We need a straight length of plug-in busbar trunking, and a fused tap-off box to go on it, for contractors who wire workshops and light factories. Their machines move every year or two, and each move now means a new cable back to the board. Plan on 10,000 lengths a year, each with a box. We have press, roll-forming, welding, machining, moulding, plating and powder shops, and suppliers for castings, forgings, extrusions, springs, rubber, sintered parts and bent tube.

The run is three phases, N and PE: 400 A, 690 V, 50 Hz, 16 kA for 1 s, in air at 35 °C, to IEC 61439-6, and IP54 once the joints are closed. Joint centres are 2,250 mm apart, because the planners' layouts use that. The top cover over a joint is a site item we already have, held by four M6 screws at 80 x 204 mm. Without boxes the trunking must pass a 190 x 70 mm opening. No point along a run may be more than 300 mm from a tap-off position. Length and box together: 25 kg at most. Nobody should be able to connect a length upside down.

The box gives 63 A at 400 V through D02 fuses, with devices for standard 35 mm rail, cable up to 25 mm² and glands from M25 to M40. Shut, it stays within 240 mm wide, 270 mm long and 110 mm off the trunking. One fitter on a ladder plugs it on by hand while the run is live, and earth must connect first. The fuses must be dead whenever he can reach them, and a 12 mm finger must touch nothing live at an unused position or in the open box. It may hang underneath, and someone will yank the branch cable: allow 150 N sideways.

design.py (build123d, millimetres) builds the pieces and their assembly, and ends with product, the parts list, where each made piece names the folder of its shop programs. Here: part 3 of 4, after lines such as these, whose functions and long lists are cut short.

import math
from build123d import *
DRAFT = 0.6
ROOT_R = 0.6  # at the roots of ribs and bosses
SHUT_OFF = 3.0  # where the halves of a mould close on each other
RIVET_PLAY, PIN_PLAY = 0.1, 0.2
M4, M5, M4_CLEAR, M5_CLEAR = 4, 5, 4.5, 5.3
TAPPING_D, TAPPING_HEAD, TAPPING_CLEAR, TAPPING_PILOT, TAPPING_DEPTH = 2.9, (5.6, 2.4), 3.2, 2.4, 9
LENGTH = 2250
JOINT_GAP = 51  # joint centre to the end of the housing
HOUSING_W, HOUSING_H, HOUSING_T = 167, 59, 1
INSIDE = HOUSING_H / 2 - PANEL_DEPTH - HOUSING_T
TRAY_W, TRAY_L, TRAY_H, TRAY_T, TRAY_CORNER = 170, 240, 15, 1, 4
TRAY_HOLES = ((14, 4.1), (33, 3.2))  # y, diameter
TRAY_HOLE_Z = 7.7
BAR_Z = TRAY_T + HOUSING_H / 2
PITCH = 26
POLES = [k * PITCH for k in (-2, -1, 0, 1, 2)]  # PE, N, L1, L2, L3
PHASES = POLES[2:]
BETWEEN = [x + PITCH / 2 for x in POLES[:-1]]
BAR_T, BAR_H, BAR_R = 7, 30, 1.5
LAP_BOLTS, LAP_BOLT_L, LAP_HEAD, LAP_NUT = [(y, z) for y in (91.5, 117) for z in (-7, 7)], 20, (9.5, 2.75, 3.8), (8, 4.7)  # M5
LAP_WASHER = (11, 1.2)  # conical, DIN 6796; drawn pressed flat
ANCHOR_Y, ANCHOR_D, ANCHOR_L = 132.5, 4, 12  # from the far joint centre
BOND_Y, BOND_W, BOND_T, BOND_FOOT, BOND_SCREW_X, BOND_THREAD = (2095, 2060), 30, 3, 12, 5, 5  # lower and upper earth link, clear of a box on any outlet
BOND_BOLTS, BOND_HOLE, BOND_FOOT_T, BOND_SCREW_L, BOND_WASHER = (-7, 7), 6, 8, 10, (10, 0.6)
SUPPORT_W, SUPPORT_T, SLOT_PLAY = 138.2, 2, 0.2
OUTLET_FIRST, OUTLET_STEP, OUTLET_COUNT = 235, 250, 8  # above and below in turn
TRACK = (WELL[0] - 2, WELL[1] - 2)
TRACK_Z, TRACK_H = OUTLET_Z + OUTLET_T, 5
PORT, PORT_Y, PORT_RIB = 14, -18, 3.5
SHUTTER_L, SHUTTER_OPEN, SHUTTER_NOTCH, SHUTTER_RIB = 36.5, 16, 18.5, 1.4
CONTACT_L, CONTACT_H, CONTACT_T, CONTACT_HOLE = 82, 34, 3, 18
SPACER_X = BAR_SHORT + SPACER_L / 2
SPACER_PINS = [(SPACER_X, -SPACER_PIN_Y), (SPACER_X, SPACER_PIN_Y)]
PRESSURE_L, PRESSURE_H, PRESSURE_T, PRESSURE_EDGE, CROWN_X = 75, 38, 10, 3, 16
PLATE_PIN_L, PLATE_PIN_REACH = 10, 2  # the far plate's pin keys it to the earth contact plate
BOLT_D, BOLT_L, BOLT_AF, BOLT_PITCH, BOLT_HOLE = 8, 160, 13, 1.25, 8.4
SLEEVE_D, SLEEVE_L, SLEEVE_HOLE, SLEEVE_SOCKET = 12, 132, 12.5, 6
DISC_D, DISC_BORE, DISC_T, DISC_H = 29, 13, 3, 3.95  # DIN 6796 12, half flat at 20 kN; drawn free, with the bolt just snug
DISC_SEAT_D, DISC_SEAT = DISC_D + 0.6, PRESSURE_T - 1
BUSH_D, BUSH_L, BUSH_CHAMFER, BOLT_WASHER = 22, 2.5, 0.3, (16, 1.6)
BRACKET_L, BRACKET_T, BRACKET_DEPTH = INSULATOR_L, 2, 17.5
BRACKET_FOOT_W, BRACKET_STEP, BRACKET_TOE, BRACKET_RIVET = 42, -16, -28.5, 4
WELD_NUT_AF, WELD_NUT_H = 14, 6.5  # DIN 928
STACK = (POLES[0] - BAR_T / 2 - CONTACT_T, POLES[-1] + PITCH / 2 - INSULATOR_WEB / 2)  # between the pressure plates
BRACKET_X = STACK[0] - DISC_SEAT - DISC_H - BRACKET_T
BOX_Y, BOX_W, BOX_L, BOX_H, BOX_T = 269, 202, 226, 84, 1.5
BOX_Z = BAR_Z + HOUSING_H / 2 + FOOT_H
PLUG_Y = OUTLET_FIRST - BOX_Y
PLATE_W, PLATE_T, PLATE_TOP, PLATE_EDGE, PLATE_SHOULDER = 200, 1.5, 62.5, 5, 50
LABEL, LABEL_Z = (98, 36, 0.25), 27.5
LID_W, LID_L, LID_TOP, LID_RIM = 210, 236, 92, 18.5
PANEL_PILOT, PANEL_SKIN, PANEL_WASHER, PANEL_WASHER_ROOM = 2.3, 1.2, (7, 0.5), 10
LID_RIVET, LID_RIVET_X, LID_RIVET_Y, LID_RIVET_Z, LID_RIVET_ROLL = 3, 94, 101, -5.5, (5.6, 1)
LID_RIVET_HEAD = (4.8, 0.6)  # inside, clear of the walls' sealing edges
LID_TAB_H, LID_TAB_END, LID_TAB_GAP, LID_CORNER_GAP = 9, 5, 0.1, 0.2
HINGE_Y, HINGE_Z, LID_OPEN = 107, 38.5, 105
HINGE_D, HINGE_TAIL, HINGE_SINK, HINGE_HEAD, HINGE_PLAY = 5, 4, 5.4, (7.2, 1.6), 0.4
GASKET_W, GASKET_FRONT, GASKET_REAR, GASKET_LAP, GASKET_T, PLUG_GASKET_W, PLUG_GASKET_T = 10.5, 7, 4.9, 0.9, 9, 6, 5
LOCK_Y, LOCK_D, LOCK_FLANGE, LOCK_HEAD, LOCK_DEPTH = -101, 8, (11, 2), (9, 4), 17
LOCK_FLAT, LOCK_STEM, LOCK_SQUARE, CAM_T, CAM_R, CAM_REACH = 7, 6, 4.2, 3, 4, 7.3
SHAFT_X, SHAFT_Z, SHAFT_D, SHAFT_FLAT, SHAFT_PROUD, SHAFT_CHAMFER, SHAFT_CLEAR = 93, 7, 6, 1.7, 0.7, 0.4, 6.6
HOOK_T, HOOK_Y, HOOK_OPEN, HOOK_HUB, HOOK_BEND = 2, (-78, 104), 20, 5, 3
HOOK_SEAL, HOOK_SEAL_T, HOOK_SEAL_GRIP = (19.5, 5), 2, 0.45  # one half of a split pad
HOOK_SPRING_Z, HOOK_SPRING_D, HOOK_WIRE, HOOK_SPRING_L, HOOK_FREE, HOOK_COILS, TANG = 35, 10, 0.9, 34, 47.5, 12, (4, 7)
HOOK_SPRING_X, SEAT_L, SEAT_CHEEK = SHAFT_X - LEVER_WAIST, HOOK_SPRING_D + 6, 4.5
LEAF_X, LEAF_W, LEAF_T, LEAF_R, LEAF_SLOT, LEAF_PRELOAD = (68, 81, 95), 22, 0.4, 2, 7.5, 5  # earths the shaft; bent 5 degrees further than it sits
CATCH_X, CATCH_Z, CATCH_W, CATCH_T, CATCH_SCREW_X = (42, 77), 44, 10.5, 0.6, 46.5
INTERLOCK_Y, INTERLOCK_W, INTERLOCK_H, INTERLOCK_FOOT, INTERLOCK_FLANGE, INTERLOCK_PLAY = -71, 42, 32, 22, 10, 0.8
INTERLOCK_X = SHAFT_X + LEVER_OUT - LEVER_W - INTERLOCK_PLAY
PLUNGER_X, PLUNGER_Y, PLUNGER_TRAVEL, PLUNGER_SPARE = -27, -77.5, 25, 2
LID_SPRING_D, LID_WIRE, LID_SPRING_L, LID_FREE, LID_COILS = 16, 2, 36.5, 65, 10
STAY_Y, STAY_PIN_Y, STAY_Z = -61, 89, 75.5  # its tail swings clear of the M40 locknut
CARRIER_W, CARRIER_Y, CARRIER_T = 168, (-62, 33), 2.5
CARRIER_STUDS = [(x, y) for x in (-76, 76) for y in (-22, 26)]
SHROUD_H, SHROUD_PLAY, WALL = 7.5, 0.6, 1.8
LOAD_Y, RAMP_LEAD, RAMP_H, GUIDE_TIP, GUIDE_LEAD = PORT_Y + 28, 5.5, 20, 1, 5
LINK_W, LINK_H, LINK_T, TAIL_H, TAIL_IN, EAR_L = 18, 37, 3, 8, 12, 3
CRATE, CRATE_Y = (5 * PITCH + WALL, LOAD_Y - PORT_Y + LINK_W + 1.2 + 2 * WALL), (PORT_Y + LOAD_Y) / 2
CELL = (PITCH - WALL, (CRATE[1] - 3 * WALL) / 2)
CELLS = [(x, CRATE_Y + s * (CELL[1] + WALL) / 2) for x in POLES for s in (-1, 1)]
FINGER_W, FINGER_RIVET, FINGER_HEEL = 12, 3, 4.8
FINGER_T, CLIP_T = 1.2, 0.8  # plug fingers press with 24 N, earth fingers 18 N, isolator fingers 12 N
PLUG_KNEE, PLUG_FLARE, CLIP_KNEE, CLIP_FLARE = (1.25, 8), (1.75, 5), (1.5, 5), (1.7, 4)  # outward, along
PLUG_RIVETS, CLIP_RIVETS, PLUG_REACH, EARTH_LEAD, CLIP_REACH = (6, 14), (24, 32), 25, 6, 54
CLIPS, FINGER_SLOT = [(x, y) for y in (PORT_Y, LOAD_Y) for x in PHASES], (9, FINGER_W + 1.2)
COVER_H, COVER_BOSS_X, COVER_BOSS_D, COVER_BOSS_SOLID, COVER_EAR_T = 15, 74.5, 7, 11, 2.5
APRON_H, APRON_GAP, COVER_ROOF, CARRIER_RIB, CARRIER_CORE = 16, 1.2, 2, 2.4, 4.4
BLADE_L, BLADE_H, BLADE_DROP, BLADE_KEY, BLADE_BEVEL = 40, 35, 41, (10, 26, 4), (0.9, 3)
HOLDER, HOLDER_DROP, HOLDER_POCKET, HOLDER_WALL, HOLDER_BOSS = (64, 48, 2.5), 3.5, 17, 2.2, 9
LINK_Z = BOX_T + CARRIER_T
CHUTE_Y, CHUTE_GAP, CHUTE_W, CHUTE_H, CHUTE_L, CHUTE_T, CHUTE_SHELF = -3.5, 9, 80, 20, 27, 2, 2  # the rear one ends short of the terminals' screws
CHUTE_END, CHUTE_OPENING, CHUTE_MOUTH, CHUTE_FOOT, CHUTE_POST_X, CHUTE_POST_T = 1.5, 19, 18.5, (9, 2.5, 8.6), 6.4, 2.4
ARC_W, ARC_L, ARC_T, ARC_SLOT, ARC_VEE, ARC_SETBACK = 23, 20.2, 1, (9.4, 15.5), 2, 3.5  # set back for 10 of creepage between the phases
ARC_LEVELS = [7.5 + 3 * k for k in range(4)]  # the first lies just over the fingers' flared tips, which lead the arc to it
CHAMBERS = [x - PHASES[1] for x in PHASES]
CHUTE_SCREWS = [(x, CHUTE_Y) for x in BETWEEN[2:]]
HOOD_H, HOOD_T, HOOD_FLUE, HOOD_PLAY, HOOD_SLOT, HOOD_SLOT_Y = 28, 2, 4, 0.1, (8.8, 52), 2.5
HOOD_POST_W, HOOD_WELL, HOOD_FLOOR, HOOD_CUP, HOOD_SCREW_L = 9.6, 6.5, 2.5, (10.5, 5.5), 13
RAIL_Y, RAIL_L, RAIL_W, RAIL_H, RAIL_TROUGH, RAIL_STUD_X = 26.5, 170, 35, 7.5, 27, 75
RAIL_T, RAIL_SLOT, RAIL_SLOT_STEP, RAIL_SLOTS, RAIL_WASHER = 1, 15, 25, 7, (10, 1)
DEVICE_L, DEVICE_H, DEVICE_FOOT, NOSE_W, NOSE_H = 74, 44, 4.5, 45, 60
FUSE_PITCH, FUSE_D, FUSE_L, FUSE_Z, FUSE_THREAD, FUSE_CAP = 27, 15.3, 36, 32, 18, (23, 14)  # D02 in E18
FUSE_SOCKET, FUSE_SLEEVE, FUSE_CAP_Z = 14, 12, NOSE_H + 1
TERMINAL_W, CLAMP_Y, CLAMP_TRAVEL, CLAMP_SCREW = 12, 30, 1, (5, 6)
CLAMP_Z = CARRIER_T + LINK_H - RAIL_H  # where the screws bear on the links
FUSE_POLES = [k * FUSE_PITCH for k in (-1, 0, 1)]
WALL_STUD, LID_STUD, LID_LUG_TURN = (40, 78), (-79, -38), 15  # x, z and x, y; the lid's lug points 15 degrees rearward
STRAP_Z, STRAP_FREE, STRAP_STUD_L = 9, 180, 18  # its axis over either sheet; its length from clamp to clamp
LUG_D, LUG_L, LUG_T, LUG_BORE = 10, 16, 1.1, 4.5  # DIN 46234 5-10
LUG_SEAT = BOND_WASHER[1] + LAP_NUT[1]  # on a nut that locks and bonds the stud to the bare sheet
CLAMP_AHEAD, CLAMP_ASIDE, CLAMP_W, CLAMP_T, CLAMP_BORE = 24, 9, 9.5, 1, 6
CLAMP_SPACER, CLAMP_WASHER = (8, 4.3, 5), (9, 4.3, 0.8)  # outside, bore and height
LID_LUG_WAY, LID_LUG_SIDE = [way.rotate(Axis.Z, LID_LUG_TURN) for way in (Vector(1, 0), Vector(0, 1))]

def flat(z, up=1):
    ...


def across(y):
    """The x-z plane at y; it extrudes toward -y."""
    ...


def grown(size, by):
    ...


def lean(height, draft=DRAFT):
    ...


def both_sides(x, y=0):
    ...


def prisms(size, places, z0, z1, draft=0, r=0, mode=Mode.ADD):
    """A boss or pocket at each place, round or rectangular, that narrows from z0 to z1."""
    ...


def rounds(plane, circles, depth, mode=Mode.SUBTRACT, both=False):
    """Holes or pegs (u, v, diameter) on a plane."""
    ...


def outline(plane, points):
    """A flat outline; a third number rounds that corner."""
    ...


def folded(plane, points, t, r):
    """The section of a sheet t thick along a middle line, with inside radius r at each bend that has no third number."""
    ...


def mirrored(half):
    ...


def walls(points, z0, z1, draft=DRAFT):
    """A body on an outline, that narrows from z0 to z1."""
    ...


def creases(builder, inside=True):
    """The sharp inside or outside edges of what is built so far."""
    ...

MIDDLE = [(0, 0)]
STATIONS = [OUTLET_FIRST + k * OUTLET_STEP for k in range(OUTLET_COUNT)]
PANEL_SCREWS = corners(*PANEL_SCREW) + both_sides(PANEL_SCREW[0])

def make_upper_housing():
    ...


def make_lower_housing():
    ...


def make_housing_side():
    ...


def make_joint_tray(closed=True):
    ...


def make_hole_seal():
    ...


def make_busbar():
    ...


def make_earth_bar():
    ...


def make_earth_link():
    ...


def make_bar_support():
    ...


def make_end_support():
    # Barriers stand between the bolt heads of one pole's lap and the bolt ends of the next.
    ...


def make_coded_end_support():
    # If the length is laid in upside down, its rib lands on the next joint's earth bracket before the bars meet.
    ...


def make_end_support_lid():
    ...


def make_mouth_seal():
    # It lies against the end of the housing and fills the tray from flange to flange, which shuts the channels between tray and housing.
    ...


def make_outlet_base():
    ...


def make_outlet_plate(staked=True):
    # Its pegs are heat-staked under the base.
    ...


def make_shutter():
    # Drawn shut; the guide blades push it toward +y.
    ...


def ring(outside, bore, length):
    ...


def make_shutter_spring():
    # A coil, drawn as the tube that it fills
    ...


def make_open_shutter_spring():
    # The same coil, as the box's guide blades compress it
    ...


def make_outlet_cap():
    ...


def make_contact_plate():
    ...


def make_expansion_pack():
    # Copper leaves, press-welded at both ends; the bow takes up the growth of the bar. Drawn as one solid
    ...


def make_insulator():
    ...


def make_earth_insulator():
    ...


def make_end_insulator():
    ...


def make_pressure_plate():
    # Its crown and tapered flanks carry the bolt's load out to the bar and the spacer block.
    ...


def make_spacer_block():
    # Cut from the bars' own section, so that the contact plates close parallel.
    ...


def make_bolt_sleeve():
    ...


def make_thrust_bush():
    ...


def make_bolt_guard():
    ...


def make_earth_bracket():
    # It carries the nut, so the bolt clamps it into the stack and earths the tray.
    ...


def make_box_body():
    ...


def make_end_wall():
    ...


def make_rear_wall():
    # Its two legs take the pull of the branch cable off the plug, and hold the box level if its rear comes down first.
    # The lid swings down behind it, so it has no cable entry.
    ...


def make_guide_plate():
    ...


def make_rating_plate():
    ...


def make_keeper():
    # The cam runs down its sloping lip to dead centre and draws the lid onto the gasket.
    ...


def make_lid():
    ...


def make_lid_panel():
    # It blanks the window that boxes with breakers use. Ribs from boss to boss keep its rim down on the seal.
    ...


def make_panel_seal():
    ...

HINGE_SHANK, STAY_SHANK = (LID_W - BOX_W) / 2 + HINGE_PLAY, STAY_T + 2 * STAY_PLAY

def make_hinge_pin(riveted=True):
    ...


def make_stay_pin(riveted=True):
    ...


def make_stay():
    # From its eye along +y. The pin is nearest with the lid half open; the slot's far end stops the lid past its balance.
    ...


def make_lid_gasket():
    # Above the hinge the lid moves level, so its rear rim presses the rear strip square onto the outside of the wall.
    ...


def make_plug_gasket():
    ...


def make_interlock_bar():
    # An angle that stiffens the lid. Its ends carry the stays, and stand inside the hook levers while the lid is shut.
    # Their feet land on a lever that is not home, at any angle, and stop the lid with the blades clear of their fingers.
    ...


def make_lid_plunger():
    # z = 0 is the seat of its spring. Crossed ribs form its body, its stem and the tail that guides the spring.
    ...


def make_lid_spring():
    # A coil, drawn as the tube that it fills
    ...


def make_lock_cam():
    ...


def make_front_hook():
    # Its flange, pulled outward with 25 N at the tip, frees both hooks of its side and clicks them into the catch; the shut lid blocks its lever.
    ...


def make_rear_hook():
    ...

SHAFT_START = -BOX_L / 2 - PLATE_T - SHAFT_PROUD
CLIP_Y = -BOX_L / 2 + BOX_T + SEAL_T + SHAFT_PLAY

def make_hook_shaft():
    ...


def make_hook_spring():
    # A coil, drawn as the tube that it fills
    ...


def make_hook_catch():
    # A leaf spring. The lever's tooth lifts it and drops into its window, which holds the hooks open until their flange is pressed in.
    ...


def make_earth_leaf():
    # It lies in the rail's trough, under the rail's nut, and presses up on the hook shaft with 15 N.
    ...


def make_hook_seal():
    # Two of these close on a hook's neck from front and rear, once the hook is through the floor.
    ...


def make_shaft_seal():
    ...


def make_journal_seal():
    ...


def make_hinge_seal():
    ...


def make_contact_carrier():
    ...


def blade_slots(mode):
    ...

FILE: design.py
def make_contact_cover():
    # One cell for each pair of fingers, which reach through the roof into the arc chutes.
    x, front = CRATE[0] / 2 + APRON_GAP, CRATE_Y - CRATE[1] / 2 - APRON_GAP
    ear = COVER_BOSS_D / 2 + 1
    corner, ribs = (x + WALL, front - WALL, 2 * WALL), BETWEEN + [s * (CRATE[0] / 2 - 2 * WALL) for s in (-1, 1)]
    with BuildPart() as cover:
        prisms(CRATE, [(0, CRATE_Y)], 0, COVER_H, DRAFT, WALL + ROOT_R)
        fillet(cover.edges().group_by(Axis.Z)[-1], WALL)
        walls(mirrored([corner, (x + WALL, CRATE_Y - ear, 1), (COVER_BOSS_X + ear, CRATE_Y - ear, 4), (COVER_BOSS_X + ear, CRATE_Y + ear, 4)]), 0, COVER_EAR_T, 0)
        prisms(CELL, CELLS, 0, COVER_H - COVER_ROOF, DRAFT, mode=Mode.SUBTRACT)
        # Bosses for the arc chutes' screws, and posts that keep their plates in
        prisms(COVER_BOSS_D + 1, CHUTE_SCREWS, COVER_H, COVER_H - COVER_BOSS_SOLID, DRAFT)
        posts = [(x + s * CHUTE_POST_X, CHUTE_Y) for x in PHASES for s in (-1, 1)]
        prisms((CHUTE_POST_T, CHUTE_GAP + 2 * ARC_SETBACK), posts, COVER_H, COVER_H + ARC_LEVELS[-1] + ARC_T / 2, DRAFT)
        fillet(creases(cover), ROOT_R)
        # The apron hides the ears of the line links, which stay live with the lid open; its ribs give each ear a pocket of its own.
        prisms((CRATE[0] - WALL, WALL), [(0, front - WALL / 2)], 0, -APRON_H, DRAFT, ROOT_R + 0.2)
        prisms((WALL, 2 * (APRON_GAP - SLOT_PLAY)), [(u, front) for u in ribs], 0, -APRON_H, DRAFT)
        prisms(TAPPING_PILOT, CHUTE_SCREWS, COVER_H, COVER_H - TAPPING_DEPTH, mode=Mode.SUBTRACT)
        blade_slots(Mode.SUBTRACT)
        prisms(FINGER_SLOT, CLIPS, COVER_H, COVER_H - COVER_ROOF, r=ROOT_R, mode=Mode.SUBTRACT)
        prisms(TAPPING_CLEAR, both_sides(COVER_BOSS_X, CRATE_Y), 0, COVER_EAR_T, mode=Mode.SUBTRACT)
    return cover.part


def arc_chambers(mode):
    """Open at one face and at the top, with a groove for each plate, a flue behind the plates and a mouth in the floor for the fingers."""
    depth, seat, floor, low, high = CHUTE_L - CHUTE_END, ARC_SETBACK + ARC_L + SLOT_PLAY, CHUTE_FOOT[1], ARC_LEVELS[0] - CHUTE_SHELF, ARC_LEVELS[-1]
    groove = (PITCH - CHUTE_T, ARC_T + 0.05 + 2 * lean(seat))
    prisms((groove[0], low - floor), [(x, (floor + low) / 2) for x in CHAMBERS], 0, depth, DRAFT, ARC_T / 2, mode)
    prisms((groove[0] - 2 * CHUTE_SHELF, high - floor - ARC_T), [(x, (floor + ARC_T + high) / 2) for x in CHAMBERS], 0, depth, DRAFT, mode=mode)
    prisms((PITCH - CHUTE_FOOT[0], 2 * low - ARC_T), [(x, 0) for x in CHAMBERS], 0, CHUTE_MOUTH, SHUT_OFF, mode=mode)
    prisms(groove, [(x, y) for x in CHAMBERS for y in ARC_LEVELS], 0, seat, DRAFT, ARC_T / 2, mode)
    prisms((CHUTE_OPENING, CHUTE_H), [(x, CHUTE_H) for x in CHAMBERS], 0, depth, SHUT_OFF, mode=mode)


def make_arc_chute(drilled=True):
    width, t, length = CHUTE_FOOT
    with BuildPart() as chute:
        walls(mirrored([(CHUTE_W / 2, 0), (CHUTE_W / 2, CHUTE_H, CHUTE_T / 2)]), 0, CHUTE_L)
        arc_chambers(Mode.SUBTRACT)
        # Its foot is screwed to the cover, beside that of the other chute.
        prisms((width, t), [(PITCH / 2, t / 2)], 0, -length, DRAFT)
        if drilled:
            rounds(Plane.XZ, [(PITCH / 2, -CHUTE_GAP / 2, TAPPING_CLEAR)], t, both=True)
    return chute.part


def make_arc_plate():
    # Its legs draw the arc into the vee.
    x, slot, depth, r = ARC_W / 2, ARC_SLOT[0] / 2, ARC_SLOT[1], ARC_T
    half = [(x, ARC_L, r), (x, 0, r), (slot, 0, r), (slot, depth, r)]
    with BuildPart() as plate:
        extrude(outline(Plane.XZ, [*mirrored(half), (0, depth + ARC_VEE, r)]), ARC_T / 2, both=True)
    return plate.part


def make_arc_hood():
    # Each pole has a duct of its own. The gas rises behind the plates, runs forward over the chutes, away from the fuse base,
    # and leaves downward behind the carrier's strut, which screens the lid's opening edge.
    face, end, roof = CHUTE_GAP / 2 - HOOD_PLAY, CHUTE_GAP / 2 + CHUTE_L, HOOD_H - HOOD_T
    length, middle, seat = 2 * end + HOOD_FLUE + HOOD_T, -(HOOD_FLUE + HOOD_T) / 2, CHUTE_H + HOOD_PLAY
    screws, foot, cup = both_sides(PITCH / 2), CHUTE_FOOT[1], HOOD_H - HOOD_CUP[1]
    notch = [(face - lean(seat), 0), (face, seat), (end + HOOD_PLAY, seat - lean(CHUTE_L)), (end + HOOD_PLAY + lean(seat), 0)]
    with BuildPart() as hood:
        prisms((CHUTE_W, length), [(0, middle)], HOOD_H, 0, DRAFT, HOOD_T)
        prisms(grown((PITCH - HOOD_T, length - 2 * HOOD_T), lean(roof)), [(x, middle) for x in CHAMBERS], 0, roof, DRAFT, mode=Mode.SUBTRACT)
        fillet(creases(hood), ROOT_R)
        # Its walls straddle the chutes, and close the gap between them.
        for s in (-1, 1):
            extrude(outline(Plane.YZ, [(s * y, z) for y, z in notch]), CHUTE_W, both=True, mode=Mode.SUBTRACT)
        # Two hollow posts stand on the chutes' feet; their cups clear the nuts of the blade holder.
        prisms((HOOD_POST_W, 2 * face), screws, roof, foot, DRAFT, 3)
        prisms(HOOD_CUP[0] + 2 * WALL, screws, roof, cup - WALL, DRAFT)
        prisms((HOOD_POST_W, CHUTE_GAP), screws, 0, foot, mode=Mode.SUBTRACT)
        prisms(HOOD_CUP[0], screws, HOOD_H, cup, DRAFT, mode=Mode.SUBTRACT)
        prisms(HOOD_WELL, screws, cup, foot + HOOD_FLOOR, DRAFT, mode=Mode.SUBTRACT)
        prisms(TAPPING_CLEAR, screws, foot, cup, mode=Mode.SUBTRACT)
        prisms(HOOD_SLOT, [(x, HOOD_SLOT_Y) for x in CHAMBERS], roof, HOOD_H, r=1.5, mode=Mode.SUBTRACT)
    return hood.part


def link(tail_end, rivets):
    """A copper link in the x-y plane, x along the busway; its ear and tail lie under the cover."""
    half, neck = LINK_W / 2, LINK_H - TAIL_H
    ear = [(-half - EAR_L, LINK_H), (-half - EAR_L, neck), (-half, neck)] if PLUG_RIVETS[0] in rivets else [(-half, LINK_H, 1.5)]
    tail = [(half, neck), (tail_end, neck, 1.5), (tail_end, LINK_H, 1.5)] if tail_end else [(half, LINK_H, 1.5)]
    with BuildPart() as copper:
        extrude(outline(Plane.XY, [(-half, 0, 1), (half, 0, 1), *tail, *ear]), LINK_T / 2, both=True)
        with Locations(*[(0, z) for z in rivets]):
            Hole((FINGER_RIVET + RIVET_PLAY) / 2)
    return copper.part


TAIL_END = RAIL_Y - PLUG_Y - DEVICE_L / 2 + TAIL_IN


def make_line_link():
    return link(0, PLUG_RIVETS + CLIP_RIVETS)


def make_load_link():
    return link(TAIL_END - LOAD_Y, CLIP_RIVETS)


def make_through_link():
    return link(TAIL_END - PORT_Y, PLUG_RIVETS)


def finger(line, rivets, t):
    with BuildPart() as strip:
        extrude(folded(Plane.XZ, line, t, 2 * t), FINGER_W / 2, both=True)
        rounds(Plane.YZ, [(0, z, FINGER_RIVET + RIVET_PLAY) for z in rivets], LINK_T + t)
    return strip.part


def bar_finger(reach):
    root, grip = (LINK_T + FINGER_T) / 2, (BAR_T + FINGER_T) / 2 - 0.05
    knee, tip = (grip + PLUG_KNEE[0], -PLUG_KNEE[1]), (grip + PLUG_FLARE[0], -reach - PLUG_FLARE[1])
    return finger([(root, PLUG_RIVETS[1] + FINGER_HEEL), (root, 0), knee, (grip, -reach), tip], PLUG_RIVETS, FINGER_T)


def make_plug_finger():
    return bar_finger(PLUG_REACH)


def make_earth_finger():
    return bar_finger(PLUG_REACH + EARTH_LEAD)


def make_isolator_finger():
    root = (LINK_T + CLIP_T) / 2
    knee, tip = (root + CLIP_KNEE[0], LINK_H + CLIP_KNEE[1]), (root + CLIP_FLARE[0], CLIP_REACH + CLIP_FLARE[1])
    return finger([(root, CLIP_RIVETS[0] - FINGER_HEEL), (root, LINK_H), knee, (root - 0.1, CLIP_REACH), tip], CLIP_RIVETS, CLIP_T)


BLADE_SECTION = [(y, z) for z, y in mirrored([(LINK_T / 2 - BLADE_BEVEL[0], 0), (LINK_T / 2, BLADE_BEVEL[1]), (LINK_T / 2, BLADE_H)])]


def make_isolator_blade():
    with BuildPart() as blade:
        extrude(outline(Plane.YZ, BLADE_SECTION), BLADE_L / 2, both=True)
        with Locations(*both_sides(*BLADE_KEY[:2])):
            Hole(BLADE_KEY[2] / 2)
    return blade.part


BLADE_PLACES = [Pos(x, 0, -BLADE_DROP) * Plane.YZ.location for x in CHAMBERS]


def make_blade_holder(moulded_in=BLADE_PLACES):
    # z = 0 is the top of the lid.
    under, blades, studs = -HOLDER_DROP - HOLDER[2], [(x, 0) for x in CHAMBERS], both_sides(PITCH / 2)
    blade = make_isolator_blade()
    with BuildPart() as holder:
        prisms(HOLDER[:2], MIDDLE, under, -HOLDER_DROP, r=3)
        prisms(HOLDER_BOSS, studs, -HOLDER_DROP, -BOX_T, DRAFT)
        prisms(grown((LINK_T, BLADE_L), HOLDER_WALL), blades, under, under - HOLDER_POCKET, DRAFT, r=1.5)
        fillet(creases(holder), ROOT_R)
        prisms(M4_CLEAR, studs, under, 0, mode=Mode.SUBTRACT)
        for place in moulded_in:
            add(place * blade, mode=Mode.SUBTRACT)
    return holder.part


# ======== Bought parts

def hexagon(af, height):
    with BuildSketch() as flats:
        RegularPolygon(af / 2, 6, major_radius=False)
    extrude(flats.sketch, height)
    edge = af * 0.08
    revolve(outline(Plane.XZ, [(0, 0), (af / 2, 0), (af * 0.6, edge), (af * 0.6, height - edge), (af / 2, height), (0, height)]), Axis.Z, mode=Mode.INTERSECT)


def make_joint_bolt():
    with BuildPart() as bolt:
        hexagon(BOLT_AF, 5.3)
        prisms(BOLT_D, MIDDLE, 0, -BOLT_L)
    return bolt.part


def make_nut(d, af, height):
    with BuildPart() as nut:
        hexagon(af, height)
        Hole(d / 2)
    return nut.part


def make_disc_spring():
    underside = [(DISC_BORE / 2, DISC_H - DISC_T), (DISC_D / 2, 0)]
    with BuildPart() as disc:
        revolve(outline(Plane.XZ, underside + [(r, z + DISC_T) for r, z in reversed(underside)]), Axis.Z)
    return disc.part


def make_lap_bolt():
    # Button head, ISO 7380
    head, height, crown = LAP_HEAD
    with BuildPart() as bolt:
        with BuildSketch(Plane.XZ):
            with BuildLine():
                Polyline((crown / 2, height), (0, height), (0, -LAP_BOLT_L), (M5 / 2, -LAP_BOLT_L), (M5 / 2, 0), (head / 2, 0), (head / 2, 0.4))
                RadiusArc((crown / 2, height), (head / 2, 0.4), M5)
            make_face()
        revolve(axis=Axis.Z)
        with BuildSketch(flat(height)):
            RegularPolygon(1.5, 6, major_radius=False)
        extrude(amount=-2, mode=Mode.SUBTRACT)
    return bolt.part


def make_weld_nut():
    with BuildPart() as nut:
        prisms((WELD_NUT_AF, WELD_NUT_AF), MIDDLE, 0, WELD_NUT_H, r=2)
        Hole(BOLT_D / 2)
    return nut.part


def make_pan_screw(d, length, head, height):
    with BuildPart() as screw:
        revolve(outline(Plane.XZ, [(0, -length), (d / 2, -length), (d / 2, 0), (head / 2, 0), (head / 2, height, height / 2), (0, height)]), Axis.Z)
        for size in ((d, d / 5), (d / 5, d)):
            prisms(size, MIDDLE, height, height / 2, mode=Mode.SUBTRACT)
    return screw.part

def make_rivet(d, grip):
    rim, dome = 0.875 * d, 0.6 * d
    with BuildPart() as rivet:
        with BuildSketch(Plane.XZ):
            with BuildLine():
                TangentArc((0, dome), (rim, 0), tangent=(1, 0))
                Polyline((rim, 0), (d / 2, 0), (d / 2, -grip), (rim, -grip))
                TangentArc((0, -grip - dome), (rim, -grip), tangent=(1, 0))
                Line((0, -grip - dome), (0, dome))
            make_face()
        revolve(axis=Axis.Z)
    return rivet.part


def make_lid_rivet():
    # Semi-tubular, as set: its solid head closes the hole inside the lid, and its hollow end is rolled over outside.
    r, grip, (roll, rise), (head, height) = LID_RIVET / 2, 2 * BOX_T + LID_TAB_GAP, LID_RIVET_ROLL, LID_RIVET_HEAD
    bore = 0.7 * r
    with BuildPart() as rivet:
        revolve(outline(Plane.XZ, [(0, -r), (bore, -r), (bore, rise), (roll / 2, rise, 0.9 * rise), (roll / 2, 0), (r, 0), (r, -grip),
                                   (head / 2, -grip), (head / 2, -grip - height, height / 2), (0, -grip - height)]), Axis.Z)
    return rivet.part


def make_pin(d, length):
    with BuildPart() as pin:
        prisms(d, MIDDLE, 0, length)
        chamfer(pin.edges().group_by(Axis.Z)[-1], 0.4)
    return pin.part


def make_spring_pin(length):
    with BuildPart() as pin:
        add(ring(ANCHOR_D, 0.6 * ANCHOR_D, length))
        prisms((ANCHOR_D, 0.3), [(ANCHOR_D / 2, 0)], 0, length, mode=Mode.SUBTRACT)
    return pin.part


def make_shaft_clip():
    with BuildPart() as clip:
        add(ring(11, 5, 0.7))
        prisms((11, 4.1), [(5.5, 0)], 0, 0.7, mode=Mode.SUBTRACT)
    return clip.part


def make_rail():
    # DIN rail 35 x 7.5, EN 60715
    x, low, high = (RAIL_TROUGH - RAIL_T) / 2, RAIL_T / 2, RAIL_H - RAIL_T / 2
    with BuildPart() as rail:
        extrude(folded(Plane.YZ, mirrored([(x, low), (x, high), (RAIL_W / 2, high)]), RAIL_T, 0.8), RAIL_L / 2, both=True)
        with BuildSketch():
            with GridLocations(RAIL_SLOT_STEP, 0, RAIL_SLOTS, 1):
                SlotOverall(RAIL_SLOT, M5_CLEAR)
        extrude(amount=RAIL_T, mode=Mode.SUBTRACT)
    return rail.part


def rail_device(width, poles):
    """A body with a DIN foot, EN 60715, and a screw terminal at both ends of each pole; z = 0 is the face of the rail."""
    lip, roof = RAIL_W / 2 + 0.1, CLAMP_Z + CLAMP_TRAVEL
    extrude(outline(Plane.YZ, mirrored([(DEVICE_L / 2, -DEVICE_FOOT), (DEVICE_L / 2, DEVICE_H, 2)])), width / 2, both=True)
    foot = mirrored([(lip, 0), (lip, -1.1), (lip - 1.3, -1.1), (lip - 1.3, -2), (lip + 0.5, -DEVICE_FOOT)])
    extrude(outline(Plane.YZ, foot), width, both=True, mode=Mode.SUBTRACT)
    prisms((8, 2 * TAIL_IN + 2), [(x, s * DEVICE_L / 2) for x in poles for s in (-1, 1)], CLAMP_Z - TAIL_H, roof, mode=Mode.SUBTRACT)
    screws = [(x, s * CLAMP_Y) for x in poles for s in (-1, 1)]
    prisms(CLAMP_SCREW[0], screws, roof, DEVICE_H, mode=Mode.SUBTRACT)
    prisms(CLAMP_SCREW[0] + 2, screws, roof + CLAMP_SCREW[1], DEVICE_H, mode=Mode.SUBTRACT)


def make_fuse_base():
    sockets = [(x, 0) for x in FUSE_POLES]
    with BuildPart() as base:
        rail_device(3 * FUSE_PITCH, FUSE_POLES)
        prisms((3 * FUSE_PITCH, NOSE_W), MIDDLE, DEVICE_H, NOSE_H)
        fillet(base.edges().filter_by(Axis.X).group_by(Axis.Z)[-1], 2)
        prisms(FUSE_THREAD, sockets, NOSE_H, NOSE_H - FUSE_SOCKET, mode=Mode.SUBTRACT)
        prisms(FUSE_D + 0.4, sockets, NOSE_H, FUSE_Z, mode=Mode.SUBTRACT)
    return base.part


def make_terminal():
    with BuildPart() as terminal:
        rail_device(TERMINAL_W, [0])
    return terminal.part


def make_terminal_screw():
    with BuildPart() as screw:
        prisms(CLAMP_SCREW[0], MIDDLE, 0, -CLAMP_SCREW[1])
        chamfer(screw.edges().group_by(Axis.Z)[0], 0.6)
        with BuildSketch():
            RegularPolygon(CLAMP_SCREW[0] / 4, 6, major_radius=False)
        extrude(amount=-3, mode=Mode.SUBTRACT)
    return screw.part


def make_fuse_cap():
    with BuildPart() as cap:
        prisms(FUSE_CAP[0], MIDDLE, 0, FUSE_CAP[1])
        fillet(cap.edges().group_by(Axis.Z)[-1], 2)
        prisms(FUSE_THREAD, MIDDLE, 0, -FUSE_SLEEVE)
        prisms(FUSE_D + 0.3, MIDDLE, -FUSE_SLEEVE, FUSE_Z + FUSE_L - FUSE_CAP_Z, mode=Mode.SUBTRACT)
        prisms(6, MIDDLE, FUSE_CAP[1], FUSE_CAP[1] - 2, mode=Mode.SUBTRACT)
    return cap.part


def make_earth_lug():
    barrel = LUG_BORE + 2 * LUG_T
    with BuildPart() as lug:
        prisms(LUG_D, MIDDLE, 0, LUG_T)
        prisms((LUG_D / 2, LUG_L), [(0, LUG_L / 2)], 0, LUG_T)
        for d, mode in ((barrel, Mode.ADD), (LUG_BORE, Mode.SUBTRACT)):
            rounds(across(LUG_L), [(0, STRAP_Z - LUG_SEAT, d)], LUG_L / 2, mode)
        prisms(M5_CLEAR, MIDDLE, 0, LUG_T, mode=Mode.SUBTRACT)
    return lug.part


def make_strap_clamp():
    # The strap runs along y, beside the stud; the loop's mouths are rounded.
    loop = (CLAMP_ASIDE, STRAP_Z - CLAMP_SPACER[2])
    with BuildPart() as clamp:
        prisms(CLAMP_W, MIDDLE, 0, 2 * CLAMP_T)
        prisms((CLAMP_ASIDE, CLAMP_W), [(CLAMP_ASIDE / 2, 0)], 0, 2 * CLAMP_T)
        rounds(Plane.XZ, [(*loop, CLAMP_BORE + 2 * CLAMP_T)], CLAMP_W / 2, Mode.ADD, both=True)
        rounds(Plane.XZ, [(*loop, CLAMP_BORE)], CLAMP_W / 2, both=True)
        fillet(clamp.edges().filter_by(GeomType.CIRCLE).group_by(SortBy.RADIUS)[0], CLAMP_T / 2)
        prisms(M4_CLEAR, MIDDLE, 0, 2 * CLAMP_T, mode=Mode.SUBTRACT)
    return clamp.part


def make_lock_housing():
    with BuildPart() as housing:
        with BuildSketch():
            Circle(LOCK_D / 2)
            Rectangle(LOCK_FLAT, LOCK_D, mode=Mode.INTERSECT)
        extrude(amount=0.1 - LOCK_DEPTH)
        prisms(LOCK_FLANGE[0], MIDDLE, 0, LOCK_FLANGE[1])
        Hole(LOCK_STEM / 2 + 0.05)
    return housing.part


def make_lock_spindle():
    top = LOCK_FLANGE[1] + LOCK_HEAD[1]
    with BuildPart() as spindle:
        prisms(LOCK_HEAD[0], MIDDLE, LOCK_FLANGE[1], top)
        prisms((1.4, LOCK_HEAD[0] + 1), MIDDLE, top, top - 2, mode=Mode.SUBTRACT)
        prisms(LOCK_STEM, MIDDLE, LOCK_FLANGE[1], -LOCK_DEPTH)
        prisms((LOCK_SQUARE, LOCK_SQUARE), MIDDLE, -LOCK_DEPTH, 0.2 - LOCK_DEPTH - CAM_T)
        prisms(3, MIDDLE, -LOCK_DEPTH - CAM_T, 6 - LOCK_DEPTH, mode=Mode.SUBTRACT)
    return spindle.part


if __name__ == "__main__":
    # ---- Places
    to_x, to_minus_x, to_y, to_minus_y, over, about = Rot(0, 90, 0), Rot(0, -90, 0), Rot(-90, 0, 0), Rot(90, 0, 0), Rot(180, 0, 0), Rot(0, 0, 180)
    edgewise = Plane.YZ.location
    run = Pos(0, 0, BAR_Z)
    ends = [run, Pos(0, LENGTH, BAR_Z) * about]
    bonds = [run * Pos(POLES[0], BOND_Y[0], 0), run * Pos(POLES[0], BOND_Y[1], 0) * over]
    faces = [1 if k % 2 == 0 else -1 for k in range(OUTLET_COUNT)]
    outlets = [Pos(0, y, BAR_Z) * (Location() if s > 0 else over) for y, s in zip(STATIONS, faces)]
    shutter_seat = Pos(0, TRACK[1] / 2, TRACK_Z + TRACK_H / 2) * to_minus_y
    jaws = [run * Pos(x + s * (BAR_T + CONTACT_T) / 2, 0, 0) * edgewise for x in POLES for s in (-1, 1)]
    contacts = [place * over if k % 2 else place for k, place in enumerate(jaws)]
    near_plate, far_plate = run * Pos(STACK[1], 0, 0) * edgewise, run * Pos(STACK[0], 0, 0) * edgewise * over
    near_disc, far_disc = [place * Pos(0, 0, DISC_SEAT) for place in (near_plate, far_plate)]
    washer = near_disc * Pos(0, 0, DISC_H + BUSH_L)
    plate_pins = [*[near_plate * Pos(x, y) for x, y in both_sides(SPACER_X)], far_plate * Pos(SPACER_X, 0, -PLATE_PIN_REACH)]
    lap = BAR_T + 2 * CONTACT_T
    laps = [(run * Pos(x + lap / 2, y, z) * to_x, lap) for x in POLES for y, z in LAP_BOLTS]
    laps += [(place * Pos(BAR_T / 2, y, 0) * to_x, BAR_T + BOND_T) for place in bonds for y in BOND_BOLTS]
    box = Pos(0, BOX_Y, BOX_Z)
    lid = box * Pos(0, 0, LID_TOP)
    lock = lid * Pos(0, LOCK_Y, 0)
    carrier = box * Pos(0, PLUG_Y, BOX_T)
    links = box * Pos(0, PLUG_Y, LINK_Z)
    holder = lid * Pos(PHASES[1], PLUG_Y + CRATE_Y, 0)
    rail = box * Pos(0, RAIL_Y, BOX_T)
    fuses = [rail * Pos(PHASES[1] + x, 0, RAIL_H) for x in FUSE_POLES]
    sides = [(1, Location()), (-1, about)]
    seal_halves = [Location(), Pos(0, 0, HOOK_SEAL_T) * over]
    spare_holes = [turn * Pos(TRAY_W / 2 - TRAY_T, v * y, TRAY_HOLE_Z) for s, turn in sides for y, d in (TRAY_HOLES if s > 0 else TRAY_HOLES[1:]) for v in (-1, 1)]
    hood = links * Pos(PHASES[1], CHUTE_Y, LINK_H + COVER_H)
    chutes = [hood * turn * Pos(0, -CHUTE_GAP / 2, 0) * to_minus_y for s, turn in sides]
    catches = [box * Pos(0, HOOK_Y[0], SHAFT_Z + CATCH_Z) * turn for s, turn in sides]
    plunger = box * Pos(PLUNGER_X, PLUNGER_Y, BOX_T + LID_SPRING_L)
    grip, clip_grip = LINK_T + 2 * FINGER_T, LINK_T + 2 * CLIP_T
    wall_point = box * Plane((WALL_STUD[0], BOX_L / 2 - BOX_T, WALL_STUD[1]), x_dir=(0, 0, 1), z_dir=(0, -1, 0)).location
    lid_point = lid * Plane((*LID_STUD, -BOX_T), x_dir=LID_LUG_SIDE, z_dir=(0, 0, -1)).location
    earth_points = [wall_point, lid_point]
    lugs = [place * Pos(0, 0, LUG_SEAT) for place in earth_points]
    clamp_points = [wall_point * Pos(-CLAMP_ASIDE, CLAMP_AHEAD), lid_point * Pos(CLAMP_ASIDE, CLAMP_AHEAD) * about]
    clamps = [place * Pos(0, 0, CLAMP_SPACER[2]) for place in clamp_points]
    stays = [box * Pos(s * (INTERLOCK_X + STAY_SHANK / 2), STAY_Y, STAY_Z) * Rot(0, 90 - 90 * s, 0) for s, turn in sides]
    terminals = [(x, s * CLAMP_Y) for s in (-1, 1) for x in POLES[:2] + [PHASES[1] + u for u in FUSE_POLES]]

    # ---- Pieces that come more than once
    busbar, contact_plate, pack, spacer, plain_insulator = make_busbar(), make_contact_plate(), make_expansion_pack(), make_spacer_block(), make_insulator()
    pressure_plate, disc_spring, end_lid, bar_support = make_pressure_plate(), make_disc_spring(), make_end_support_lid(), make_bar_support()
    outlet_base, outlet_plate, shutter, shutter_spring, outlet_cap = make_outlet_base(), make_outlet_plate(), make_shutter(), make_shutter_spring(), make_outlet_cap()
    hinge_pin, front_hook, rear_hook, shaft = make_hinge_pin(), make_front_hook(), make_rear_hook(), make_hook_shaft()
    hook_spring, hook_seal, shaft_clip, blade = make_hook_spring(), make_hook_seal(), make_shaft_clip(), make_isolator_blade()
    line_link, load_link, through_link = make_line_link(), make_load_link(), make_through_link()
    plug_finger, earth_finger, isolator_finger = make_plug_finger(), make_earth_finger(), make_isolator_finger()
    terminal, fuse, fuse_cap, lug = make_terminal(), make_pin(FUSE_D, FUSE_L), make_fuse_cap(), make_earth_lug()
    lap_bolt, lap_washer, lap_nut = make_lap_bolt(), ring(LAP_WASHER[0], M5_CLEAR, LAP_WASHER[1]), make_nut(M5, *LAP_NUT)
    finger_rivet, clip_rivet, lid_rivet = make_rivet(FINGER_RIVET, grip), make_rivet(FINGER_RIVET, clip_grip), make_lid_rivet()
    stay, stay_pin, strap_clamp, terminal_screw = make_stay(), make_stay_pin(), make_strap_clamp(), make_terminal_screw()
    anchor_pin, stud_m4, long_stud_m4, stud_m5 = make_spring_pin(ANCHOR_L), make_pin(M4, 10), make_pin(M4, 12), make_pin(M5, 12)
    lock_nut_m4, nut_m5, washer_m5 = make_nut(M4, 7, 5), make_nut(M5, 8, 6.2), ring(RAIL_WASHER[0], M5_CLEAR, RAIL_WASHER[1])
    cover_screw, earth_screw = make_pan_screw(TAPPING_D, 9.5, *TAPPING_HEAD), make_pan_screw(BOND_THREAD, BOND_SCREW_L, 9.5, 3.7)
    panel_screw, washer_m3 = make_pan_screw(TAPPING_D, 6.5, *TAPPING_HEAD), ring(PANEL_WASHER[0], TAPPING_CLEAR, PANEL_WASHER[1])
    housing_side, earth_link, bracket_rivet = make_housing_side(), make_earth_link(), make_rivet(BRACKET_RIVET, TRAY_T + BRACKET_T)
    arc_chute, hook_catch, hood_screw = make_arc_chute(), make_hook_catch(), make_pan_screw(TAPPING_D, HOOD_SCREW_L, *TAPPING_HEAD)
    earth_leaf, mouth_seal, hole_seal = make_earth_leaf(), make_mouth_seal(), make_hole_seal()
    arc_plate, plate_pin, earth_washer = make_arc_plate(), make_spring_pin(PLATE_PIN_L), ring(BOND_WASHER[0], M5_CLEAR, BOND_WASHER[1])
    shaft_seal, journal_seal, hinge_seal = make_shaft_seal(), make_journal_seal(), make_hinge_seal()
    earth_stud, clamp_stud, clamp_spacer, clamp_washer = make_pin(M5, STRAP_STUD_L), make_pin(M4, STRAP_STUD_L), ring(*CLAMP_SPACER), ring(*CLAMP_WASHER)

    assembly = Compound(children=[
        run * make_lower_housing(),  # Lower housing-1
        run * make_upper_housing(),  # Upper housing-1
        *[run * Pos(0, LENGTH / 2, 0) * turn * housing_side for s, turn in sides],  # Housing side
        Location() * make_joint_tray(),  # Joint tray-1
        run * Pos(POLES[0], 0, 0) * make_earth_bar(),  # Earth bar-1
        *[run * Pos(x, 0, 0) * busbar for x in POLES[1:]],  # Busbar
        *[run * Pos(x - ANCHOR_L / 2, LENGTH - ANCHOR_Y, 0) * to_x * anchor_pin for x in POLES],  # Anchor pin
        *[place * earth_link for place in bonds],  # Earth link
        *[place * Pos(BOND_SCREW_X, 0, -INSIDE - HOUSING_T) * over * earth_washer for place in bonds],  # Earth washer
        *[place * Pos(BOND_SCREW_X, 0, -INSIDE - HOUSING_T - BOND_WASHER[1]) * over * earth_screw for place in bonds],  # Earth screw
        ends[0] * make_end_support(),  # End support-1
        ends[1] * make_coded_end_support(),  # Coded end support-1
        *[place * end_lid for place in ends],  # End support lid
        *[place * Pos(0, JOINT_GAP, -BAR_Z) * to_minus_y * mouth_seal for place in ends],  # Mouth seal
        *[place * to_minus_x * hole_seal for place in spare_holes],  # Hole seal
        *[place * bar_support for place in outlets],  # Bar support
        *[place * outlet_base for place in outlets],  # Outlet base
        *[place * outlet_plate for place in outlets],  # Outlet plate
        outlets[0] * Pos(0, SHUTTER_OPEN, 0) * shutter,  # Shutter-1
        *[place * shutter for place in outlets[1:]],  # Shutter
        outlets[0] * shutter_seat * make_open_shutter_spring(),  # Open shutter spring-1
        *[place * shutter_seat * shutter_spring for place in outlets[1:]],  # Shutter spring
        *[place * outlet_cap for place in outlets[1:]],  # Outlet cap
        *[place * contact_plate for place in contacts[:2]],  # Earth contact plate
        *[place * contact_plate for place in contacts[2:]],  # Contact plate
        *[place * pack for place in jaws],  # Expansion pack
        *[place * lap_bolt for place, clamped in laps],  # Lap bolt
        *[place * Pos(0, 0, -clamped) * over * lap_washer for place, clamped in laps],  # Lap washer
        *[place * Pos(0, 0, -clamped - LAP_WASHER[1]) * over * lap_nut for place, clamped in laps],  # Lap nut
        *[run * Pos(x, 0, 0) * spacer for x in POLES],  # Spacer block
        *[run * Pos(x - ANCHOR_L / 2, y, z) * to_x * anchor_pin for x in POLES for y, z in SPACER_PINS],  # Spacer pin
        run * Pos(BETWEEN[0], 0, 0) * edgewise * make_earth_insulator(),  # Earth side insulator-1
        *[run * Pos(x, 0, 0) * edgewise * plain_insulator for x in BETWEEN[1:]],  # Insulator
        run * Pos(POLES[-1] + PITCH / 2, 0, 0) * edgewise * make_end_insulator(),  # End insulator-1
        *[place * pressure_plate for place in (near_plate, far_plate)],  # Pressure plate
        *[place * plate_pin for place in plate_pins],  # Plate pin
        *[place * disc_spring for place in (near_disc, far_disc)],  # Disc spring
        run * Pos((sum(STACK) - SLEEVE_L) / 2, 0, 0) * to_x * make_bolt_sleeve(),  # Bolt sleeve-1
        near_plate * Pos(0, 0, PRESSURE_T) * make_bolt_guard(),  # Bolt guard-1
        near_disc * Pos(0, 0, DISC_H) * make_thrust_bush(),  # Thrust bush-1
        washer * ring(BOLT_WASHER[0], BOLT_HOLE, BOLT_WASHER[1]),  # Joint washer-1
        washer * Pos(0, 0, BOLT_WASHER[1]) * Rot(0, 0, 30) * make_joint_bolt(),  # Joint bolt-1
        far_disc * Pos(0, 0, DISC_H + BRACKET_T) * make_weld_nut(),  # Joint nut-1
        run * Pos(BRACKET_X, 0, 0) * edgewise * make_earth_bracket(),  # Earth bracket-1
        *[Pos(-TRAY_W / 2, s * TRAY_HOLES[0][0], TRAY_HOLE_Z) * to_minus_x * bracket_rivet for s in (-1, 1)],  # Bracket rivet
        box * make_box_body(),  # Box body-1
        box * Pos(0, -BOX_L / 2, 0) * make_end_wall(),  # End wall-1
        box * Pos(0, BOX_L / 2, 0) * about * make_rear_wall(),  # Rear wall-1
        box * Pos(0, -BOX_L / 2, 0) * make_guide_plate(),  # Guide plate-1
        box * Pos(0, -BOX_L / 2 - PLATE_T, LABEL_Z) * to_minus_y * make_rating_plate(),  # Rating plate-1
        box * Pos(0, BOX_T - BOX_L / 2, 0) * make_keeper(),  # Keeper-1
        box * Pos(0, PLUG_Y, -PLUG_GASKET_T) * make_plug_gasket(),  # Plug gasket-1
        *[box * Pos(s * SHAFT_X, HOOK_Y[0], SHAFT_Z) * turn * front_hook for s, turn in sides],  # Front hook
        *[box * Pos(s * SHAFT_X, HOOK_Y[1], SHAFT_Z) * turn * rear_hook for s, turn in sides],  # Rear hook
        *[box * Pos(s * SHAFT_X, SHAFT_START, SHAFT_Z) * to_y * Rot(0, 0, 90 * s) * shaft for s, turn in sides],  # Hook shaft
        *[box * Pos(s * SHAFT_X, CLIP_Y, SHAFT_Z) * to_y * Rot(0, 0, 90) * shaft_clip for s, turn in sides],  # Shaft clip
        *[box * Pos(s * HOOK_SPRING_X, HOOK_Y[0], SHAFT_Z + HOOK_SPRING_Z) * turn * to_minus_x * hook_spring for s, turn in sides],  # Hook spring
        *[place * hook_catch for place in catches],  # Hook catch
        *[place * Pos(CATCH_SCREW_X, 0, CATCH_T) * cover_screw for place in catches],  # Catch screw
        plunger * make_lid_plunger(),  # Lid plunger-1
        plunger * Pos(0, 0, -LID_SPRING_L) * make_lid_spring(),  # Lid spring-1
        *[box * Pos(s * SHAFT_X, y, BOX_T) * turn * half * hook_seal for y in HOOK_Y for s, turn in sides for half in seal_halves[::s]],  # Hook seal
        *[box * Pos(s * SHAFT_X, BOX_T - BOX_L / 2, SHAFT_Z) * to_y * shaft_seal for s, turn in sides],  # Shaft seal
        *[box * Pos(s * SHAFT_X, BOX_L / 2 - BOX_T, SHAFT_Z) * to_minus_y * journal_seal for s, turn in sides],  # Journal seal
        *[box * Pos(s * BOX_W / 2, HINGE_Y, HINGE_Z) * turn * to_x * hinge_seal for s, turn in sides],  # Hinge seal
        carrier * make_contact_carrier(),  # Contact carrier-1
        links * Pos(0, 0, LINK_H) * make_contact_cover(),  # Contact cover-1
        *[links * Pos(x, y, LINK_H + COVER_EAR_T) * cover_screw for x, y in both_sides(COVER_BOSS_X, CRATE_Y)],  # Cover screw
        *[place * arc_chute for place in chutes],  # Arc chute
        *[place * Pos(x, y, ARC_SETBACK) * arc_plate for place in chutes for x in CHAMBERS for y in ARC_LEVELS],  # Arc plate
        hood * make_arc_hood(),  # Arc hood-1
        *[links * Pos(x, y, LINK_H + COVER_H + CHUTE_FOOT[1] + HOOD_FLOOR) * hood_screw for x, y in CHUTE_SCREWS],  # Hood screw
        *[carrier * Pos(x, y, -BOX_T) * stud_m4 for x, y in CARRIER_STUDS],  # Carrier stud
        *[carrier * Pos(x, y, CARRIER_T) * lock_nut_m4 for x, y in CARRIER_STUDS],  # Carrier nut
        *[links * Pos(x, PORT_Y, 0) * edgewise * through_link for x in POLES[:2]],  # Through link
        *[links * Pos(x, PORT_Y, 0) * edgewise * line_link for x in PHASES],  # Line link
        *[links * Pos(x, LOAD_Y, 0) * edgewise * load_link for x in PHASES],  # Load link
        *[links * Pos(POLES[0], PORT_Y, 0) * turn * earth_finger for s, turn in sides],  # Earth finger
        *[links * Pos(x, PORT_Y, 0) * turn * plug_finger for x in POLES[1:] for s, turn in sides],  # Plug finger
        *[links * Pos(x, y, 0) * turn * isolator_finger for x, y in CLIPS for s, turn in sides],  # Isolator finger
        *[links * Pos(x + grip / 2, PORT_Y, z) * to_x * finger_rivet for x in POLES for z in PLUG_RIVETS],  # Plug rivet
        *[links * Pos(x + clip_grip / 2, y, z) * to_x * clip_rivet for x, y in CLIPS for z in CLIP_RIVETS],  # Isolator rivet
        rail * make_rail(),  # DIN rail-1
        *[rail * Pos(x, y, -BOX_T) * stud_m5 for x, y in both_sides(RAIL_STUD_X)],  # Rail stud
        *[box * Pos(0, RAIL_Y, 0) * turn * earth_leaf for s, turn in sides],  # Earth leaf
        *[rail * Pos(x, y, RAIL_T + LEAF_T) * washer_m5 for x, y in both_sides(RAIL_STUD_X)],  # Rail washer
        *[rail * Pos(x, y, RAIL_T + LEAF_T + RAIL_WASHER[1]) * nut_m5 for x, y in both_sides(RAIL_STUD_X)],  # Rail nut
        rail * Pos(POLES[0], 0, RAIL_H) * terminal,  # Earth terminal-1
        rail * Pos(POLES[1], 0, RAIL_H) * terminal,  # Neutral terminal-1
        fuses[1] * make_fuse_base(),  # Fuse base-1
        *[place * Pos(0, 0, FUSE_Z) * fuse for place in fuses],  # Fuse
        *[place * Pos(0, 0, FUSE_CAP_Z) * fuse_cap for place in fuses],  # Fuse cap
        *[rail * Pos(x, y, RAIL_H + CLAMP_Z + CLAMP_SCREW[1]) * terminal_screw for x, y in terminals],  # Terminal screw
        *[place * earth_washer for place in earth_points],  # Earth washer
        *[place * Pos(0, 0, BOND_WASHER[1]) * lap_nut for place in earth_points],  # Stud nut
        *[place * lug for place in lugs],  # Earth lug
        *[place * Pos(0, 0, LUG_T) * washer_m5 for place in lugs],  # Lug washer
        *[place * clamp_spacer for place in clamp_points],  # Clamp spacer
        *[place * strap_clamp for place in clamps],  # Cable clamp
        *[place * Pos(0, 0, -BOX_T) * clamp_stud for place in clamp_points],  # Clamp stud
        *[place * Pos(0, 0, 2 * CLAMP_T) * clamp_washer for place in clamps],  # Clamp washer
        *[place * Pos(0, 0, 2 * CLAMP_T + CLAMP_WASHER[2]) * lock_nut_m4 for place in clamps],  # Clamp nut
        lid * make_lid(),  # Lid-1
        *[lid * Pos(s * LID_RIVET_X, -LID_L / 2, LID_RIVET_Z) * to_minus_y * lid_rivet for s, turn in sides],  # Lid rivet
        *[lid * Pos(s * LID_W / 2, LID_RIVET_Y, LID_RIVET_Z) * turn * to_x * lid_rivet for s, turn in sides],  # Lid rivet
        lid * make_lid_panel(),  # Lid panel-1
        lid * make_panel_seal(),  # Panel seal-1
        *[lid * Pos(x, y, -BOX_T) * over * washer_m3 for x, y in PANEL_SCREWS],  # Panel washer
        *[lid * Pos(x, y, -BOX_T - PANEL_WASHER[1]) * over * panel_screw for x, y in PANEL_SCREWS],  # Panel screw
        lid * Pos(0, 0, -BOX_T - GASKET_T) * make_lid_gasket(),  # Lid gasket-1
        lid * Pos(0, INTERLOCK_Y, -BOX_T) * make_interlock_bar(),  # Interlock bar-1
        *[place * stay for place in stays],  # Lid stay
        *[place * Pos(STAY_SHANK / 2, 0, 0) * to_minus_x * stay_pin for place in stays],  # Stay pin
        *[box * Pos(s * (BOX_W / 2 - BOX_T - STAY_SHANK), STAY_PIN_Y, STAY_Z) * turn * to_x * stay_pin for s, turn in sides],  # Stay pin
        *[box * Pos(s * (BOX_W / 2 - BOX_T - HINGE_PLAY), HINGE_Y, HINGE_Z) * turn * to_x * hinge_pin for s, turn in sides],  # Hinge pin
        *[place * Pos(0, 0, -BOX_T) * earth_stud for place in earth_points],  # Earth stud
        *[place * Pos(0, 0, LUG_T + RAIL_WASHER[1]) * nut_m5 for place in lugs],  # Earth nut
        holder * make_blade_holder(),  # Blade holder-1
        *[holder * place * blade for place in BLADE_PLACES],  # Isolator blade
        *[holder * Pos(x, y, 0) * over * long_stud_m4 for x, y in both_sides(PITCH / 2)],  # Holder stud

        *[holder * Pos(x, y, -HOLDER_DROP - HOLDER[2]) * over * lock_nut_m4 for x, y in both_sides(PITCH / 2)],  # Holder nut
        lock * make_lock_housing(),  # Lock housing-1
        lock * make_lock_spindle(),  # Lock spindle-1
        lock * Pos(0, 0, -BOX_T) * over * make_nut(LOCK_D, 13, 4),  # Lock nut-1
        lock * Pos(0, 0, -LOCK_DEPTH - CAM_T) * make_lock_cam(),  # Lock cam-1
        lock * Pos(0, 0, -LOCK_DEPTH - CAM_T) * over * make_pan_screw(3, 6, 5.6, 2.4),  # Cam screw-1
    ])

    def copies(name, last, first=1):
        return [f"{name}-{k}" for k in range(first, last + 1)]

    def at(place, x=0, y=0, z=0):
        return [round(v, 3) for v in (place * Pos(x, y, z)).position]

    def made(name, material, finish, **more):
        return {name: {"folder": name.lower().replace(" ", "_"), "material": material, "finish": finish, **more}}

    def thread(male, d, pitch, start, end):
        return {"male": male, "d": d, "pitch": pitch, "from": start, "to": end}

    def terminal_threads(poles):
        roof = CLAMP_Z + CLAMP_TRAVEL
        return [thread(False, CLAMP_SCREW[0], 0.8, [x, s * CLAMP_Y, roof + CLAMP_SCREW[1]], [x, s * CLAMP_Y, roof]) for x in poles for s in (-1, 1)]

    def put(names, way=None, travel=30):
        return {"put": [names] if isinstance(names, str) else names, **({"from": way, "travel": travel} if way else {})}

    def group(name, *steps):
        return {"group": name, "steps": list(steps)}

    def pair(name, k):
        return copies(name, 2 * k + 2, 2 * k + 1)

    def bolted(first, last):
        return [put(copies("Lap bolt", last, first), RIGHT), put(copies("Lap washer", last, first), LEFT), put(copies("Lap nut", last, first), LEFT)]

    def riveted(fingers, rivets):
        return [put(fingers[0], RIGHT), put(fingers[1], LEFT), put(rivets, RIGHT)]

    def strap_fittings(k):
        names = ("Stud nut", "Clamp spacer", "Earth lug", "Cable clamp", "Clamp washer", "Clamp nut", "Lug washer", "Earth nut")
        return [f"Earth washer-{len(bonds) + k}", *[f"{name}-{k}" for name in names]]

    RIGHT, LEFT, REAR, FRONT, UP, DOWN = [1, 0, 0], [-1, 0, 0], [0, 1, 0], [0, -1, 0], [0, 0, 1], [0, 0, -1]
    GREY, BEIGE, ZINC, SILVER, TIN = "#c9cdcc paint", "#ded6c6 plastic", "zinc steel", "silver", "tin"
    GREY_PLASTIC, DARK_PLASTIC = "#c9cdcc plastic", "dark grey plastic"
    STEEL, GALVANISED, NYLON, POLYESTER = "steel DC01", "galvanised steel DX51D", "PA6-GF30 V0", "PBT-GF30 V0"
    numbers = range(1, OUTLET_COUNT + 1)
    plates = copies("Earth contact plate", 2) + copies("Contact plate", 8)
    insulators = ["Earth side insulator-1", *copies("Insulator", 3), "End insulator-1"]
    bars = ["Earth bar-1", *copies("Busbar", 4)]
    shutter_springs = ["Open shutter spring-1", *copies("Shutter spring", OUTLET_COUNT - 1)]
